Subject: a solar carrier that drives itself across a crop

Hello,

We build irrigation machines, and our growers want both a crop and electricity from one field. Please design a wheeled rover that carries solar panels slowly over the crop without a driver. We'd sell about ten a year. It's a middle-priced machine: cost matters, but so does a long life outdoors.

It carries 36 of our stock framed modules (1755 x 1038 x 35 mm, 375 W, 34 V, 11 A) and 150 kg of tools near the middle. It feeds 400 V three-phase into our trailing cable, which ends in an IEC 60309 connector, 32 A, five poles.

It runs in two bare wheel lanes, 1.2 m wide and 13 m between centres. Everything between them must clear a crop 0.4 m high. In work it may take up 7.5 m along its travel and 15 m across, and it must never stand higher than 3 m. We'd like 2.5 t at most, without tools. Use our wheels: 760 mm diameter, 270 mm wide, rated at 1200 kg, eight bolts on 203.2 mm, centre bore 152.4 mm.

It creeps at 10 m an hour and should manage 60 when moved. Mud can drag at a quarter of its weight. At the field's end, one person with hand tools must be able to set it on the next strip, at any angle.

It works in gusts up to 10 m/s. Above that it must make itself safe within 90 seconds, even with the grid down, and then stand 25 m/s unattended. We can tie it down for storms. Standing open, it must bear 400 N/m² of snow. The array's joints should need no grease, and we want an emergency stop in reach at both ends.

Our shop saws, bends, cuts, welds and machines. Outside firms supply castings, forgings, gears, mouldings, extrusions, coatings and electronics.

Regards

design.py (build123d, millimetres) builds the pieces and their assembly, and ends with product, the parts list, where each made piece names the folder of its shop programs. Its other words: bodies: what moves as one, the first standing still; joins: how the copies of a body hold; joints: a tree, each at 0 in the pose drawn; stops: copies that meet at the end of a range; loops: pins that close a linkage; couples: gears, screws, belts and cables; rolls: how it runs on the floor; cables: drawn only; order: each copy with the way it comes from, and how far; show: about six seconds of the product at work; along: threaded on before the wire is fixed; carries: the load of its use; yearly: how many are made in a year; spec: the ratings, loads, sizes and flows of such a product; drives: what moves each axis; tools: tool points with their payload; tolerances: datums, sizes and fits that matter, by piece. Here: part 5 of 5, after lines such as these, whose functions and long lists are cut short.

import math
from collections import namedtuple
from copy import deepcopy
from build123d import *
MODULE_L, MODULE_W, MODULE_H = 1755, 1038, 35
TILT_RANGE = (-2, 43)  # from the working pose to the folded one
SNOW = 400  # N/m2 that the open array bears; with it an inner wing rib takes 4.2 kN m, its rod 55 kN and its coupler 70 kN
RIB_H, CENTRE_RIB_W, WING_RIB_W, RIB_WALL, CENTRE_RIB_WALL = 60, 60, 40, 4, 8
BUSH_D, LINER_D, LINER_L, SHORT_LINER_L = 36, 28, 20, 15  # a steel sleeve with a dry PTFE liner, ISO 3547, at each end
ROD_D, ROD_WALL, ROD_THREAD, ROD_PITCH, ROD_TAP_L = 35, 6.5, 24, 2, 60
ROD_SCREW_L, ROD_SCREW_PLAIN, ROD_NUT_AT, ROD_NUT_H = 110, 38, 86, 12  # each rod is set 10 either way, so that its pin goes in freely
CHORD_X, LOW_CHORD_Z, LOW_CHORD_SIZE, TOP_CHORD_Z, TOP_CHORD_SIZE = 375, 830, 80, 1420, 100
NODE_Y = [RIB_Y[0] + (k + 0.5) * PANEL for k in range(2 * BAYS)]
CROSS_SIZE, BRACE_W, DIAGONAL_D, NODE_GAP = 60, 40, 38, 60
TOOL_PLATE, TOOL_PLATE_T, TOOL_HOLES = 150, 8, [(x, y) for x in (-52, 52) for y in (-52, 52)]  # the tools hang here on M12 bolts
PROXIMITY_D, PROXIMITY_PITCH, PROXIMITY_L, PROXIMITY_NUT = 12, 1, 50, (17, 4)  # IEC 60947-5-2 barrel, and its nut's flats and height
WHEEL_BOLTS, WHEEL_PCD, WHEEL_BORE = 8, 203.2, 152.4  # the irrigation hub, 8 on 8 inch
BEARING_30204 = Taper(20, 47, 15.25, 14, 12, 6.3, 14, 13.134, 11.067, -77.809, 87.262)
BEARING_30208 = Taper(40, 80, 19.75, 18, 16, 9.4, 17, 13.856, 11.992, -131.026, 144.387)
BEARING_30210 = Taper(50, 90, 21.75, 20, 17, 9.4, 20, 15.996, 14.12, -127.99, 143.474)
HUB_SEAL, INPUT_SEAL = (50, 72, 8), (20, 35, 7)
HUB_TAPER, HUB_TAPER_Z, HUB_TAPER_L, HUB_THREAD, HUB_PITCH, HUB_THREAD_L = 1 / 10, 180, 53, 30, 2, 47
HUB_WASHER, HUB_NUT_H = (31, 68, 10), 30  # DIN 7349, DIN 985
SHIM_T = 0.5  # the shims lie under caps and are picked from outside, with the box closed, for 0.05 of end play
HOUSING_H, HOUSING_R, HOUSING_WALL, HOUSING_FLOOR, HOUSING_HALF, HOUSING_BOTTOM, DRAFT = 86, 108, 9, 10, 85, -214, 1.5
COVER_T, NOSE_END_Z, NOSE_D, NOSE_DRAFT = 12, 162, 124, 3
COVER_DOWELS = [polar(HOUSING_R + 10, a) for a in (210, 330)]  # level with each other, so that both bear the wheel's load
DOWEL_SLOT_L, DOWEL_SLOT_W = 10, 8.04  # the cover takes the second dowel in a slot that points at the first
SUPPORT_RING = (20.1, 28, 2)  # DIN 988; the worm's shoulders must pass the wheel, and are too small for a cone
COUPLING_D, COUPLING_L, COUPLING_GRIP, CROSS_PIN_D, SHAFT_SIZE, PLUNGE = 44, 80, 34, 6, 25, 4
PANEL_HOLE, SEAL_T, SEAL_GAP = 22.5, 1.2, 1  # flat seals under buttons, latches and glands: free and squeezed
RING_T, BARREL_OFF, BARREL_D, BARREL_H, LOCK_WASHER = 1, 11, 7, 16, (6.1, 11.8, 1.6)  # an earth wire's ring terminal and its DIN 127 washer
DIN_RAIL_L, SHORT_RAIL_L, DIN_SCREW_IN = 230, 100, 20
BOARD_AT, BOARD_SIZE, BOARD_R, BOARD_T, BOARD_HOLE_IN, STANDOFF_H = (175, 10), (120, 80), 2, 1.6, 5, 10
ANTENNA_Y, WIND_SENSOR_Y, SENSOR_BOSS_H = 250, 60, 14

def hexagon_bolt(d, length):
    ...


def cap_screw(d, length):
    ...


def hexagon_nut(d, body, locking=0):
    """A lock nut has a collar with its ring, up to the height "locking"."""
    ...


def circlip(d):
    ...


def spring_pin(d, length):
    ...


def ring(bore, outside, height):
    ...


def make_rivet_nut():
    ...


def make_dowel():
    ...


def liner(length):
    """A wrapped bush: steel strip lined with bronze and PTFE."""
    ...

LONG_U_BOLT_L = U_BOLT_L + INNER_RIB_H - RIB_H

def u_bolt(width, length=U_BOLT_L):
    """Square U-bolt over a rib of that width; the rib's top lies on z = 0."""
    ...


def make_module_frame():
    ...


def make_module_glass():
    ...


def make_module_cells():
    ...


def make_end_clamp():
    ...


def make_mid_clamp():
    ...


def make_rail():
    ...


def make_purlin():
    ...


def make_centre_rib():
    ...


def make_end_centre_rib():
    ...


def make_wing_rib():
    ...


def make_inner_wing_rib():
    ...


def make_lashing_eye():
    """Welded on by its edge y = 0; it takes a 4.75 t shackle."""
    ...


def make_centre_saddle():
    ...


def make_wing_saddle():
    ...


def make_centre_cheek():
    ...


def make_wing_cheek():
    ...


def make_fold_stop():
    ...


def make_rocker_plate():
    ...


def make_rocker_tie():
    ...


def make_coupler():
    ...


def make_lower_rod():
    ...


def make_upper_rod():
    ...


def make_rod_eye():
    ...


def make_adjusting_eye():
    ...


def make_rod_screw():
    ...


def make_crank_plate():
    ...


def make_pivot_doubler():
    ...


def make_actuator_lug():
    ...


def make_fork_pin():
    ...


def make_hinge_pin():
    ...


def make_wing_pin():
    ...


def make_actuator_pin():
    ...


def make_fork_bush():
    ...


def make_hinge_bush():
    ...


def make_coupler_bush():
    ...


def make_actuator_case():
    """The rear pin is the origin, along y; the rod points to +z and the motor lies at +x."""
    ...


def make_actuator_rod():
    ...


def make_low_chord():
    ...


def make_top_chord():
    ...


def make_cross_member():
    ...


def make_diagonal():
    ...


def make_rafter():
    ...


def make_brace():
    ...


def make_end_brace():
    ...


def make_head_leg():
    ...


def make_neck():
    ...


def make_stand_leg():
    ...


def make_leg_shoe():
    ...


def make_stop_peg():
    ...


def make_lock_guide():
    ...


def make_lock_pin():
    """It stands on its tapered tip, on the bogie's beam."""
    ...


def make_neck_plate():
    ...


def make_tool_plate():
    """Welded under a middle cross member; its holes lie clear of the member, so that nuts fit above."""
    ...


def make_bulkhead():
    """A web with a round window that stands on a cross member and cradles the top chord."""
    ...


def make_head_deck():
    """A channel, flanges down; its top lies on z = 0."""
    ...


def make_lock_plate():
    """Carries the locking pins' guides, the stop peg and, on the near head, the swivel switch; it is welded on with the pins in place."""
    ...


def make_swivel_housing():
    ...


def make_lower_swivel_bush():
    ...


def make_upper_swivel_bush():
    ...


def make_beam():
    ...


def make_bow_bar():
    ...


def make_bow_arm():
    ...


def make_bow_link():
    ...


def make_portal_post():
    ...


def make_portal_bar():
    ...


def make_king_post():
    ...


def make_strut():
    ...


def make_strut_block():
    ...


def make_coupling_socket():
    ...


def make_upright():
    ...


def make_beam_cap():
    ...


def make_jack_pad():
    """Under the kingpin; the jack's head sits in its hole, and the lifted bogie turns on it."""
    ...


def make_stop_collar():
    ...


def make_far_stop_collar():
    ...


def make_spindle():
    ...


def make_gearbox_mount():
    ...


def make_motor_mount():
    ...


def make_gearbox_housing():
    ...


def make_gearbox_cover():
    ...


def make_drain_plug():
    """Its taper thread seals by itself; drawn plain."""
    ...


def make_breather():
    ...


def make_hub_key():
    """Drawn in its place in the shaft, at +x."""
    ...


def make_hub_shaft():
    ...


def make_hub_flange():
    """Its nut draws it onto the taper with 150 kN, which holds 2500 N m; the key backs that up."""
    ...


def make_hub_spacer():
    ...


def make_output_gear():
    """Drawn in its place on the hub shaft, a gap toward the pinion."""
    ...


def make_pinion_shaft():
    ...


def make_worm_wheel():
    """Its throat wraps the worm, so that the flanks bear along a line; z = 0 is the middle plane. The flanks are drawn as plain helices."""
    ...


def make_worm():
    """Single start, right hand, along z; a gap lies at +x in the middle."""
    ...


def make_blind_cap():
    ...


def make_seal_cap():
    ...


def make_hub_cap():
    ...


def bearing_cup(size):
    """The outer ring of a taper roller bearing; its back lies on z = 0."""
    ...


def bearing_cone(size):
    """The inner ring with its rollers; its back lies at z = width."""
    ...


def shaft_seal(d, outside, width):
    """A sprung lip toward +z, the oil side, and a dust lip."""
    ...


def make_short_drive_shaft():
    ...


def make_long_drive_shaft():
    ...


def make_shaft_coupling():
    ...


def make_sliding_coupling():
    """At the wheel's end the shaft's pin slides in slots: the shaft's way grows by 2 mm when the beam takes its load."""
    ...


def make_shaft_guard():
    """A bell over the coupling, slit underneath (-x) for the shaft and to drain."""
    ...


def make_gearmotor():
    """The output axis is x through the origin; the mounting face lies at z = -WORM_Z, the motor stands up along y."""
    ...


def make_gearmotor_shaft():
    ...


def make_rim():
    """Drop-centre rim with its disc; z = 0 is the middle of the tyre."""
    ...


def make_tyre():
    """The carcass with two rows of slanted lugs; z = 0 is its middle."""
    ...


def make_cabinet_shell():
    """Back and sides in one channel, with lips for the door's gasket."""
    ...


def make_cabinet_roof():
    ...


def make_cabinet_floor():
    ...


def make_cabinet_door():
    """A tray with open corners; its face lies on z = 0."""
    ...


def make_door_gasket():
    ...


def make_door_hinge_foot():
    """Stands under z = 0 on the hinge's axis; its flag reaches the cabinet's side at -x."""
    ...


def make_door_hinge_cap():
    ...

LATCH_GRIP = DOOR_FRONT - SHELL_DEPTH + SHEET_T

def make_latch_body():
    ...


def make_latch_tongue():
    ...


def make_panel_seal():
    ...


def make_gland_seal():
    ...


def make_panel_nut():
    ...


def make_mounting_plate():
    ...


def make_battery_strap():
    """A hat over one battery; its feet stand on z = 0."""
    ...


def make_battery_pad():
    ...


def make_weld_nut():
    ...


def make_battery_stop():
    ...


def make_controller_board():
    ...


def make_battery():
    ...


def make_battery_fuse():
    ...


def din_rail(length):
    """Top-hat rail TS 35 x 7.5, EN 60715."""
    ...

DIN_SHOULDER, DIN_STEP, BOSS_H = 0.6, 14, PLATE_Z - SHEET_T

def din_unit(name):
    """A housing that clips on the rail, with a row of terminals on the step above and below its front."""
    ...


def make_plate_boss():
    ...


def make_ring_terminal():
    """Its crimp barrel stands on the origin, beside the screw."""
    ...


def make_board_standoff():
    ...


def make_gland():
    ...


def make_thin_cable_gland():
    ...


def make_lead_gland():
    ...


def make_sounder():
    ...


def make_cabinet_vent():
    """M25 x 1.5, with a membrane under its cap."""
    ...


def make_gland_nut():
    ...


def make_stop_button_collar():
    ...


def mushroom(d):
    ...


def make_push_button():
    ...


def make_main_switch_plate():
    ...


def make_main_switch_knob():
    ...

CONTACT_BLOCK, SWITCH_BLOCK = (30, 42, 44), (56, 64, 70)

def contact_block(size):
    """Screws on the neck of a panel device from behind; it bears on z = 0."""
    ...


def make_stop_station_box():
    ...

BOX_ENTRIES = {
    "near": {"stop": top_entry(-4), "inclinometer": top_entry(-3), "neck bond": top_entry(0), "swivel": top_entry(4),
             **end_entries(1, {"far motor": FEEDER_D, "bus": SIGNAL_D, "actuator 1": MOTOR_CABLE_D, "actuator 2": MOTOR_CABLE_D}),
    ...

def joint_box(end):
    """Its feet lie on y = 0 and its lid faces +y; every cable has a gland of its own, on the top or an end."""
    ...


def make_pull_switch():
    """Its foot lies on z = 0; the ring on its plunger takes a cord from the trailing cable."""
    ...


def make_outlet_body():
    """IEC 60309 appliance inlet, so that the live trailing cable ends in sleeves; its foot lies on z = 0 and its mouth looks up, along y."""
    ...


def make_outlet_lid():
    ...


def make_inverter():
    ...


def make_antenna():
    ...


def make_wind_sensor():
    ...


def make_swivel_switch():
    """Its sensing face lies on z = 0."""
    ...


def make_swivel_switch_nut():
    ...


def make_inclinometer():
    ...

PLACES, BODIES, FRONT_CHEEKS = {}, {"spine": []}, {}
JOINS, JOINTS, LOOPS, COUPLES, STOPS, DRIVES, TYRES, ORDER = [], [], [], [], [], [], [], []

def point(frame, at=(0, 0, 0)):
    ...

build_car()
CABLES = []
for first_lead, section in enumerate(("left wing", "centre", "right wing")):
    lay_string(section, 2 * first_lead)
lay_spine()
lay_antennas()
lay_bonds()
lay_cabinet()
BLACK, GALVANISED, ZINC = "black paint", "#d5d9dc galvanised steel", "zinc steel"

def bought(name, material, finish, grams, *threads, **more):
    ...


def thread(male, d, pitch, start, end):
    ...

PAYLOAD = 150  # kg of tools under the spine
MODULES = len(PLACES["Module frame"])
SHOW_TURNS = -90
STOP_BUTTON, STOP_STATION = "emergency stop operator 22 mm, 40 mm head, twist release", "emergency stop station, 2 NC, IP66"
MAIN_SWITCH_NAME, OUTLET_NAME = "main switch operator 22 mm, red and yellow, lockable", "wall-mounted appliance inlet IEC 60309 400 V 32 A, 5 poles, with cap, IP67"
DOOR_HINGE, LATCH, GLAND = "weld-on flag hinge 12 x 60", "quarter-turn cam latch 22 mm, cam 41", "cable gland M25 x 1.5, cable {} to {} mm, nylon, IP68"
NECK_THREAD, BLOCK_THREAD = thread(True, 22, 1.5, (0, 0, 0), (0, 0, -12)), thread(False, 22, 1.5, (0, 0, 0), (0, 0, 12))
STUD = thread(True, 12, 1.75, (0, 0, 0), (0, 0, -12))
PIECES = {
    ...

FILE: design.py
    "Contactor": bought("DIN rail dc contactor 100 A with mirror contact, coil 24 V 5 W with suppressor", "PA6", "dark grey plastic", 850),
    "Safety relay": bought("DIN rail safety relay 24 V, two channels, with feedback loop", "PA6", "yellow plastic", 180),
    "Receiver": bought("DIN rail RTK satellite receiver with two antenna inputs and modem, 24 V 5 W", "aluminium", "dark blue paint", 300),
    "Motor driver": bought("DIN rail dc motor driver 24 V 20 A, 40 A peak, Hall and enable inputs, RS-485", "aluminium", "black anodised aluminium", 380),
    "Plate boss": bought("weld boss M6, 20 x 12.5", "mild steel S235", "steel", 28, thread(False, 6, 1, (0, 0, BOSS_H), (0, 0, 0))),
    "Ring terminal": bought("crimp ring terminal M6, angled 90 degrees, 4-6 mm2", "copper", "tin-plated copper", 3),
    "Lock washer M6": bought("spring lock washer M6, DIN 127 B, 6.1 x 11.8 x 1.6", "spring steel", ZINC, 0.8),
    "Sensor boss": bought("weld boss M12, 40 x 14", "mild steel S235", BLACK, 125, thread(False, 12, 1.75, (0, 0, SENSOR_BOSS_H), (0, 0, 0))),
    "Board standoff": bought("hexagon standoff M3 x 10, male and female", "brass", "nickel", 2, thread(True, 3, 0.5, (0, 0, 0), (0, 0, -6)), thread(False, 3, 0.5, (0, 0, STANDOFF_H), (0, 0, STANDOFF_H - 6))),
    **{name: bought(GLAND.format(*cables), "PA6", "light grey plastic", 19, thread(True, 25, 1.5, (0, 0, 0), (0, 0, -10))) for name, cables in (("Gland", (11, 17)), ("Thin cable gland", (8, 13)))},
    "Lead gland": bought("cable gland M25 x 1.5 with a split insert for three cables of 6 mm, nylon, IP68", "PA6", "light grey plastic", 21, thread(True, 25, 1.5, (0, 0, 0), (0, 0, -10))),
    "Sounder": bought("panel sounder 22 mm, 24 V 20 mA, 95 dB, IP65", "PA6", "black plastic", 22, NECK_THREAD),
    "Pull switch": bought("pull-cord stop switch, 2 NC, 24 V 3 A, latching, IP67", "PA6", "black plastic", 260),
    "Cabinet vent": bought("membrane vent plug M25 x 1.5, nylon, IP66", "PA6", "light grey plastic", 9, thread(True, 25, 1.5, (0, 0, 0), (0, 0, -10))),
    "Bolt seal": bought("bonded sealing washer M8, 8.7 x 14 x 1", "zinc steel", ZINC, 0.6),
    "Gland nut": bought("gland locknut M25 x 1.5, nylon", "PA6", "light grey plastic", 3, thread(False, 25, 1.5, (0, 0, 0), (0, 0, 6))),
    "Door hinge foot": bought(DOOR_HINGE, "mild steel S235", "#e9ebea paint", 70), "Door hinge cap": bought(DOOR_HINGE, "mild steel S235", "#e9ebea paint", 30),
    "Latch body": bought(LATCH, "zinc", "black paint", 25, thread(True, 22, 1.5, (0, 0, 0), (0, 0, 0.5 - LATCH_GRIP))), "Latch tongue": bought(LATCH, "zinc steel", ZINC, 40),
    "Panel seal": bought("flat sealing washer M22, 22.1 x 28 x 1.2", "rubber EPDM", "black rubber", 0.4),
    "Gland seal": bought("flat sealing washer M25, 25.1 x 30 x 1.2", "rubber EPDM", "black rubber", 0.4),
    "Panel nut": bought("panel nut M22 x 1.5", "zinc steel", ZINC, 8, thread(False, 22, 1.5, (0, 0, 0), (0, 0, 4))),
    "Stop button collar": bought(STOP_BUTTON, "PA6", "yellow plastic", 18, NECK_THREAD), "Stop button head": bought(STOP_BUTTON, "PA6", "red plastic", 14),
    "Push button": bought("push button operator 22 mm, flush", "PA6", "dark grey plastic", 14, NECK_THREAD),
    "Contact block": bought("contact block with mounting nut 22 mm, 1 NO and 2 NC, 24 V 3 A", "PA6", "grey plastic", 32, BLOCK_THREAD),
    "Main switch plate": bought(MAIN_SWITCH_NAME, "PA6", "yellow plastic", 50, NECK_THREAD), "Main switch knob": bought(MAIN_SWITCH_NAME, "PA6", "red plastic", 25),
    "Main switch block": bought("load switch block with mounting nut 22 mm, 6 poles, 400 V 63 A", "PA6", "grey plastic", 260, BLOCK_THREAD),
    "Stop station box": bought(STOP_STATION, "PC", "black plastic", 140), "Stop station head": bought(STOP_STATION, "PA6", "red plastic", 16),
    **{name: bought(f"terminal box 260 x 100 x 100 with {len(BOX_ENTRIES[end])} glands and terminals, 1000 V 41 A, IP66", "PC", "black plastic", 1300)
       for name, end in (("Joint box", "near"), ("Far joint box", "far"))},
    "Outlet body": bought(OUTLET_NAME, "PA6", "black plastic", 330), "Outlet lid": bought(OUTLET_NAME, "PA6", "#f0c8cc plastic", 30),
    "Antenna": bought("satellite antenna, M12 stud, IP67", "ASA", "dark grey plastic", 220, STUD),
    "Wind sensor": bought("ultrasonic wind sensor 24 V, RS-485, M12 stud, IP66", "ASA", "black plastic", 200, STUD),
    "Inclinometer": bought("inclinometer 24 V, RS-485, IP67", "aluminium", "black anodised aluminium", 90),
    "Swivel switch": bought("inductive proximity switch M12 x 1, 50 long, flush, range 4 mm, 24 V 200 mA, PNP NO, IP67", "brass", "nickel", 30,
                            thread(True, PROXIMITY_D, PROXIMITY_PITCH, (0, 0, 0), (0, 0, PROXIMITY_L))),
    "Swivel switch nut": bought("sensor lock nut M12 x 1, 17 x 4", "brass", "nickel", 4, thread(False, PROXIMITY_D, PROXIMITY_PITCH, (0, 0, 0), (0, 0, PROXIMITY_NUT[1]))),
}


def copies(name, piece):
    return [place * piece for place in PLACES[name]]


if __name__ == "__main__":
    assembly = Compound(children=[
        *copies("Low chord", make_low_chord()),  # Low chord
        *copies("Top chord", make_top_chord()),  # Top chord
        *copies("Neck plate", make_neck_plate()),  # Neck plate
        *copies("Centre cheek", make_centre_cheek()),  # Centre cheek
        *copies("Wing cheek", make_wing_cheek()),  # Wing cheek
        *copies("Rocker plate", make_rocker_plate()),  # Rocker plate
        *copies("Rocker tie", make_rocker_tie()),  # Rocker tie
        *copies("Coupler", make_coupler()),  # Coupler
        *copies("Pivot doubler", make_pivot_doubler()),  # Pivot doubler
        *copies("Actuator lug", make_actuator_lug()),  # Actuator lug
        *copies("Rafter", make_rafter()),  # Rafter
        *copies("Bulkhead", make_bulkhead()),  # Bulkhead
        *copies("Tool plate", make_tool_plate()),  # Tool plate
        *copies("Fold stop", make_fold_stop()),  # Fold stop
        *copies("Lock guide", make_lock_guide()),  # Lock guide
        *copies("Cross member", make_cross_member()),  # Cross member
        *copies("Diagonal", make_diagonal()),  # Diagonal
        *copies("Brace", make_brace()),  # Brace
        *copies("End brace", make_end_brace()),  # End brace
        *copies("Short drive shaft", make_short_drive_shaft()),  # Short drive shaft
        *copies("Long drive shaft", make_long_drive_shaft()),  # Long drive shaft
        *copies("Purlin", make_purlin()),  # Purlin
        *copies("Centre rib", make_centre_rib()),  # Centre rib
        *copies("End centre rib", make_end_centre_rib()),  # End centre rib
        *copies("Wing rib", make_wing_rib()),  # Wing rib
        *copies("Inner wing rib", make_inner_wing_rib()),  # Inner wing rib
        *copies("Lashing eye", make_lashing_eye()),  # Lashing eye
        *copies("Lower rod", make_lower_rod()),  # Lower rod
        *copies("Upper rod", make_upper_rod()),  # Upper rod
        *copies("Rod eye", make_rod_eye()),  # Rod eye
        *copies("Adjusting eye", make_adjusting_eye()),  # Adjusting eye
        *copies("Rod screw", make_rod_screw()),  # Rod screw
        *copies("Crank plate", make_crank_plate()),  # Crank plate
        *copies("Stand leg", make_stand_leg()),  # Stand leg
        *copies("Leg shoe", make_leg_shoe()),  # Leg shoe
        *copies("Head leg", make_head_leg()),  # Head leg
        *copies("Neck", make_neck()),  # Neck
        *copies("Swivel housing", make_swivel_housing()),  # Swivel housing
        *copies("Stop peg", make_stop_peg()),  # Stop peg
        *copies("Beam", make_beam()),  # Beam
        *copies("Bow bar", make_bow_bar()),  # Bow bar
        *copies("Bow arm", make_bow_arm()),  # Bow arm
        *copies("Bow link", make_bow_link()),  # Bow link
        *copies("Portal post", make_portal_post()),  # Portal post
        *copies("Portal bar", make_portal_bar()),  # Portal bar
        *copies("King post", make_king_post()),  # King post
        *copies("Strut", make_strut()),  # Strut
        *copies("Stop collar", make_stop_collar()),  # Stop collar
        *copies("Far stop collar", make_far_stop_collar()),  # Far stop collar
        *copies("Jack pad", make_jack_pad()),  # Jack pad
        *copies("Spindle", make_spindle()),  # Spindle
        *copies("Lock plate", make_lock_plate()),  # Lock plate
        *copies("Head deck", make_head_deck()),  # Head deck
        *copies("Gearbox mount", make_gearbox_mount()),  # Gearbox mount
        *copies("Motor mount", make_motor_mount()),  # Motor mount
        *copies("Centre saddle", make_centre_saddle()),  # Centre saddle
        *copies("Wing saddle", make_wing_saddle()),  # Wing saddle
        *copies("Hub flange", make_hub_flange()),  # Hub flange
        *copies("Rail", make_rail()),  # Rail
        *copies("Strut block", make_strut_block()),  # Strut block
        *copies("Coupling socket", make_coupling_socket()),  # Coupling socket
        *copies("Upright", make_upright()),  # Upright
        *copies("Beam cap", make_beam_cap()),  # Beam cap

        *copies("Fork pin", make_fork_pin()),  # Fork pin
        *copies("Hinge pin", make_hinge_pin()),  # Hinge pin
        *copies("Wing pin", make_wing_pin()),  # Wing pin
        *copies("Actuator pin", make_actuator_pin()),  # Actuator pin
        *copies("Lock pin", make_lock_pin()),  # Lock pin
        *copies("Fork bush", make_fork_bush()),  # Fork bush
        *copies("Hinge bush", make_hinge_bush()),  # Hinge bush
        *copies("Coupler bush", make_coupler_bush()),  # Coupler bush
        *copies("Liner", liner(LINER_L)),  # Liner
        *copies("Short liner", liner(SHORT_LINER_L)),  # Short liner
        *copies("Lower swivel bush", make_lower_swivel_bush()),  # Lower swivel bush
        *copies("Upper swivel bush", make_upper_swivel_bush()),  # Upper swivel bush
        *copies("Worm wheel", make_worm_wheel()),  # Worm wheel
        *copies("Gearbox housing", make_gearbox_housing()),  # Gearbox housing
        *copies("Gearbox cover", make_gearbox_cover()),  # Gearbox cover
        *copies("Worm", make_worm()),  # Worm
        *copies("Pinion shaft", make_pinion_shaft()),  # Pinion shaft
        *copies("Output gear", make_output_gear()),  # Output gear
        *copies("Hub shaft", make_hub_shaft()),  # Hub shaft
        *copies("Hub spacer", make_hub_spacer()),  # Hub spacer
        *copies("Blind cap", make_blind_cap()),  # Blind cap
        *copies("Seal cap", make_seal_cap()),  # Seal cap
        *copies("Hub cap", make_hub_cap()),  # Hub cap
        *copies("Shaft coupling", make_shaft_coupling()),  # Shaft coupling
        *copies("Sliding coupling", make_sliding_coupling()),  # Sliding coupling
        *copies("Shaft guard", make_shaft_guard()),  # Shaft guard
        *copies("Cabinet shell", make_cabinet_shell()),  # Cabinet shell
        *copies("Cabinet roof", make_cabinet_roof()),  # Cabinet roof
        *copies("Cabinet floor", make_cabinet_floor()),  # Cabinet floor
        *copies("Cabinet door", make_cabinet_door()),  # Cabinet door
        *copies("Battery stop", make_battery_stop()),  # Battery stop
        *copies("Mounting plate", make_mounting_plate()),  # Mounting plate
        *copies("Battery strap", make_battery_strap()),  # Battery strap
        *copies("Door gasket", make_door_gasket()),  # Door gasket
        *copies("Controller board", make_controller_board()),  # Controller board
        *copies("Module frame", make_module_frame()),  # Module frame
        *copies("Module glass", make_module_glass()),  # Module glass
        *copies("Module cells", make_module_cells()),  # Module cells
        *copies("End clamp", make_end_clamp()),  # End clamp
        *copies("Mid clamp", make_mid_clamp()),  # Mid clamp
        *copies("Rim", make_rim()),  # Rim
        *copies("Tyre", make_tyre()),  # Tyre
        *copies("Gearmotor", make_gearmotor()),  # Gearmotor
        *copies("Gearmotor shaft", make_gearmotor_shaft()),  # Gearmotor shaft
        *copies("Actuator case", make_actuator_case()),  # Actuator case
        *copies("Actuator rod", make_actuator_rod()),  # Actuator rod
        *copies("Bearing 30204 cup", bearing_cup(BEARING_30204)),  # Bearing 30204 cup
        *copies("Bearing 30204 cone", bearing_cone(BEARING_30204)),  # Bearing 30204 cone
        *copies("Bearing 30208 cup", bearing_cup(BEARING_30208)),  # Bearing 30208 cup
        *copies("Bearing 30208 cone", bearing_cone(BEARING_30208)),  # Bearing 30208 cone
        *copies("Bearing 30210 cup", bearing_cup(BEARING_30210)),  # Bearing 30210 cup
        *copies("Bearing 30210 cone", bearing_cone(BEARING_30210)),  # Bearing 30210 cone
        *copies("Hub seal", shaft_seal(*HUB_SEAL)),  # Hub seal
        *copies("Input seal", shaft_seal(*INPUT_SEAL)),  # Input seal
        *copies("Hub shim", ring(70, 89.8, SHIM_T)),  # Hub shim
        *copies("Support ring", ring(*SUPPORT_RING)),  # Support ring
        *copies("Hub key", make_hub_key()),  # Hub key
        *copies("Hub washer", ring(*HUB_WASHER)),  # Hub washer
        *copies("Hub nut", hexagon_nut(HUB_THREAD, 19, HUB_NUT_H)),  # Hub nut
        *copies("Cup shim", ring(37, 46.85, SHIM_T)),  # Cup shim
        *copies("Drain plug", make_drain_plug()),  # Drain plug
        *copies("Breather", make_breather()),  # Breather
        *copies("Circlip 16", circlip(16)),  # Circlip 16
        *copies("Circlip 25", circlip(25)),  # Circlip 25
        *copies("Circlip 40", circlip(40)),  # Circlip 40
        *copies("Cross pin", spring_pin(CROSS_PIN_D, 40)),  # Cross pin
        *copies("Lock handle", spring_pin(10, 90)),  # Lock handle
        *copies("Dowel", make_dowel()),  # Dowel
        *copies("Rivet nut", make_rivet_nut()),  # Rivet nut
        *copies("Centre U-bolt", u_bolt(CENTRE_RIB_W)),  # Centre U-bolt
        *copies("Wing U-bolt", u_bolt(WING_RIB_W)),  # Wing U-bolt
        *copies("Long U-bolt", u_bolt(WING_RIB_W, LONG_U_BOLT_L)),  # Long U-bolt
        *copies("Nut M3", hexagon_nut(3, 2.4)),  # Nut M3
        *copies("Nut M5", hexagon_nut(5, 4.7)),  # Nut M5
        *copies("Nut M12", hexagon_nut(12, 10.8)),  # Nut M12
        *copies("Rod nut", hexagon_nut(ROD_THREAD, ROD_NUT_H)),  # Rod nut
        *copies("Washer M5", ring(5.3, 10, 1)),  # Washer M5
        *copies("Lock nut M10", hexagon_nut(10, 8.4, 11.4)),  # Lock nut M10
        *copies("Clamp screw", cap_screw(8, 40)),  # Clamp screw
        *copies("Wheel bolt", hexagon_bolt(14, 25)),  # Wheel bolt
        *copies("Keeper bolt", hexagon_bolt(16, 25)),  # Keeper bolt
        *copies("Cap screw M8x25", cap_screw(8, 25)),  # Cap screw M8x25
        *copies("Cap screw M8x20", cap_screw(8, 20)),  # Cap screw M8x20
        *copies("Cap screw M6x20", cap_screw(6, 20)),  # Cap screw M6x20
        *copies("Bolt M12x25", hexagon_bolt(12, 25)),  # Bolt M12x25
        *copies("Bolt M12x35", hexagon_bolt(12, 35)),  # Bolt M12x35
        *copies("Cap screw M5x12", cap_screw(5, 12)),  # Cap screw M5x12
        *copies("Cap screw M3x6", cap_screw(3, 6)),  # Cap screw M3x6
        *copies("Cap screw M6x12", cap_screw(6, 12)),  # Cap screw M6x12
        *copies("Bolt M8x25", hexagon_bolt(8, 25)),  # Bolt M8x25
        *copies("Cap screw M4x10", cap_screw(4, 10)),  # Cap screw M4x10
        *copies("Cap screw M4x8", cap_screw(4, 8)),  # Cap screw M4x8
        *copies("Cap screw M4x55", cap_screw(4, 55)),  # Cap screw M4x55
        *copies("Cap screw M4x12", cap_screw(4, 12)),  # Cap screw M4x12
        *copies("Inverter", make_inverter()),  # Inverter
        *copies("Battery", make_battery()),  # Battery
        *copies("Battery fuse", make_battery_fuse()),  # Battery fuse
        *copies("Battery pad", make_battery_pad()),  # Battery pad
        *copies("Weld nut", make_weld_nut()),  # Weld nut
        *copies("DIN rail", din_rail(DIN_RAIL_L)),  # DIN rail
        *copies("Short DIN rail", din_rail(SHORT_RAIL_L)),  # Short DIN rail
        *copies("Terminal row", din_unit("Terminal row")),  # Terminal row
        *copies("Export breaker", din_unit("Export breaker")),  # Export breaker
        *copies("Breaker", din_unit("Breaker")),  # Breaker
        *copies("Fuse bank", din_unit("Fuse bank")),  # Fuse bank
        *copies("Supply fuses", din_unit("Supply fuses")),  # Supply fuses
        *copies("Minus block", din_unit("Minus block")),  # Minus block
        *copies("Charger", din_unit("Charger")),  # Charger
        *copies("Contactor", din_unit("Contactor")),  # Contactor
        *copies("Safety relay", din_unit("Safety relay")),  # Safety relay
        *copies("Receiver", din_unit("Receiver")),  # Receiver
        *copies("Motor driver", din_unit("Motor driver")),  # Motor driver
        *copies("Plate boss", make_plate_boss()),  # Plate boss
        *copies("Ring terminal", make_ring_terminal()),  # Ring terminal
        *copies("Lock washer M6", ring(*LOCK_WASHER)),  # Lock washer M6
        *copies("Sensor boss", ring(12, 40, SENSOR_BOSS_H)),  # Sensor boss
        *copies("Board standoff", make_board_standoff()),  # Board standoff
        *copies("Gland", make_gland()),  # Gland
        *copies("Thin cable gland", make_thin_cable_gland()),  # Thin cable gland
        *copies("Lead gland", make_lead_gland()),  # Lead gland
        *copies("Sounder", make_sounder()),  # Sounder
        *copies("Pull switch", make_pull_switch()),  # Pull switch
        *copies("Cabinet vent", make_cabinet_vent()),  # Cabinet vent
        *copies("Bolt seal", ring(8.7, 14, SEAL_GAP)),  # Bolt seal
        *copies("Gland nut", make_gland_nut()),  # Gland nut
        *copies("Door hinge foot", make_door_hinge_foot()),  # Door hinge foot
        *copies("Door hinge cap", make_door_hinge_cap()),  # Door hinge cap
        *copies("Latch body", make_latch_body()),  # Latch body
        *copies("Latch tongue", make_latch_tongue()),  # Latch tongue
        *copies("Panel seal", make_panel_seal()),  # Panel seal
        *copies("Gland seal", make_gland_seal()),  # Gland seal
        *copies("Panel nut", make_panel_nut()),  # Panel nut
        *copies("Stop button collar", make_stop_button_collar()),  # Stop button collar
        *copies("Stop button head", mushroom(40)),  # Stop button head
        *copies("Push button", make_push_button()),  # Push button
        *copies("Contact block", contact_block(CONTACT_BLOCK)),  # Contact block
        *copies("Main switch plate", make_main_switch_plate()),  # Main switch plate
        *copies("Main switch knob", make_main_switch_knob()),  # Main switch knob
        *copies("Main switch block", contact_block(SWITCH_BLOCK)),  # Main switch block
        *copies("Stop station box", make_stop_station_box()),  # Stop station box
        *copies("Stop station head", mushroom(44)),  # Stop station head
        *copies("Joint box", joint_box("near")),  # Joint box
        *copies("Far joint box", joint_box("far")),  # Far joint box
        *copies("Outlet body", make_outlet_body()),  # Outlet body
        *copies("Outlet lid", make_outlet_lid()),  # Outlet lid
        *copies("Antenna", make_antenna()),  # Antenna
        *copies("Wind sensor", make_wind_sensor()),  # Wind sensor
        *copies("Inclinometer", make_inclinometer()),  # Inclinometer
        *copies("Swivel switch", make_swivel_switch()),  # Swivel switch
        *copies("Swivel switch nut", make_swivel_switch_nut()),  # Swivel switch nut
    ])

product = {
    "name": "Solar field carrier",
    "yearly": 10,
    "pieces": PIECES,
    "bodies": BODIES,
    "joins": JOINS,
    "joints": sorted(JOINTS, key=lambda joint: joint["on"] != "spine"),
    "loops": LOOPS,
    "couples": COUPLES,
    "stops": STOPS,
    "drives": DRIVES,
    "rolls": {"along": [1, 0, 0], "wheels": TYRES, "driven_by": "near left wheel"},  # all four wheels are driven, and both motors always run together
    "tools": [{"on": "Tool plate-1", "at": [0, NODE_Y[2], LOW_CHORD_Z - CROSS_SIZE / 2 - TOOL_PLATE_T], "payload_kg": PAYLOAD}],
    # Strings: three of twelve modules, 410 V and 11 A each, on 4 mm2 leads to the far joint box and on a 7-core cable to the inverter.
    # 400 V, 22 A: inverter, far joint box, 5 x 6 mm2 along the right chord, terminal row, export breaker, main switch, inlet for the trailing cable.
    # Earth: the fifth core, and from terminal row and joint boxes a wire to cabinet, door, spine and bogies, and on to the three sections;
    # rivet nuts, screws and the pins of the middle clamps take it into every module's frame.
    # 230 V, 2 A: main switch, breaker, charger.
    # 24 V, 72 A at most: the two batteries, floated by the charger, on 16 mm2 through the 80 A fuse on their pole and two paralleled poles of the main switch.
    # From there two 100 A contactors in series feed the fuse bank, with one fuse for each of the four drivers. All returns meet on the 125 A minus block.
    # The supply fuses, ahead of the contactors, take the charger (25 A) and feed board, safety relay and receiver (2 A each). 5 V, 0.2 A is made on the board.
    # Driver 1: near gearmotor (18 A, 36 A peak) and its Hall encoder, on the motor cable.
    # Drivers 2 to 4: far gearmotor and both actuators (12.5 A, 16 A peak) with their Hall signals, on the drive trunk to the near joint box and on one cable each from there.
    # Worms and screws lock themselves, so no brake needs an output. The board commands the drivers on one RS-485 bus, keeps the actuators in step,
    # never drives and folds at once, and works the sounder before and during every move.
    # The signal trunk carries that bus and its 24 V on to inclinometer and wind sensor, and both stop channels. Each antenna has a coaxial lead to the receiver.
    # The swivel switch takes that 24 V in the near joint box and feeds, on one more core and by the terminal row, the enable inputs of both actuators' drivers:
    # while the near bogie is swung, the array can neither fold onto its tyre nor open. The board reads those inputs on the bus, and then drives only at HEADLAND_TILT and up to 10 m/s.
    # The stop buttons on the door and on both heads lie in series on the safety relay, those outside by way of the terminal row.
    # The trailing cable's pull switch has one contact in the enable input of each gearmotor's driver, by the terminal row, so that the array can still fold.
    # The relay drops both contactors and watches their mirror contacts; the board's enable output can drop them too.
    # When a stop silences the drivers on the bus, the board, which is fed ahead of the contactors, alerts the grower by modem.
    # Weather: open, the array is a roof of 66 m2 that would lift the wheels at 15 m/s. At the first gust above 10 m/s the board stops the car and folds it onto its stops, in 73 s;
    # also at dusk, when the strings give nothing under snow, on a warning by modem, and when grid or wind sensor fails.
    # Folded it is rated for 25 m/s and would tip at 30; for a storm it is strapped to ground anchors by the eyes on necks and inner wing ribs.
    "cables": CABLES,
    "order": ORDER,
    "tolerances": {"Gearbox cover": {"features": [{"at": point(Pos(*COVER_DOWELS[1], HOUSING_H), (0, s * DOWEL_SLOT_W / 2, COVER_T / 2)), "place": 0.02}
                                                  for s in (-1, 1)]}},  # the slot's flanks are finished in one set-up with the bearing seats
    "show": [{"move": {"near drive": SHOW_TURNS * 360, "far drive": -SHOW_TURNS * 360}, "seconds": 2, "steady": True},
             {"move": {"tilt": TILT_RANGE[1] - 1}, "seconds": 2}, {"move": {"tilt": 0}, "seconds": 2}],
    "carries": [{"on": ["Tool plate-1", "Tool plate-2"], "newtons": 10 * PAYLOAD},
                {"on": [f"Module frame-{k}" for k in range(1, MODULES + 1)], "newtons": round(SNOW * MODULES * MODULE_L * MODULE_W / 1e6)}],
    "spec": {"grams": 2500000,
             "size": [6390, 13620, 2490], "volts": 400, "mates": [["Hub flange-1", f"PCD {WHEEL_PCD}"]]},
}
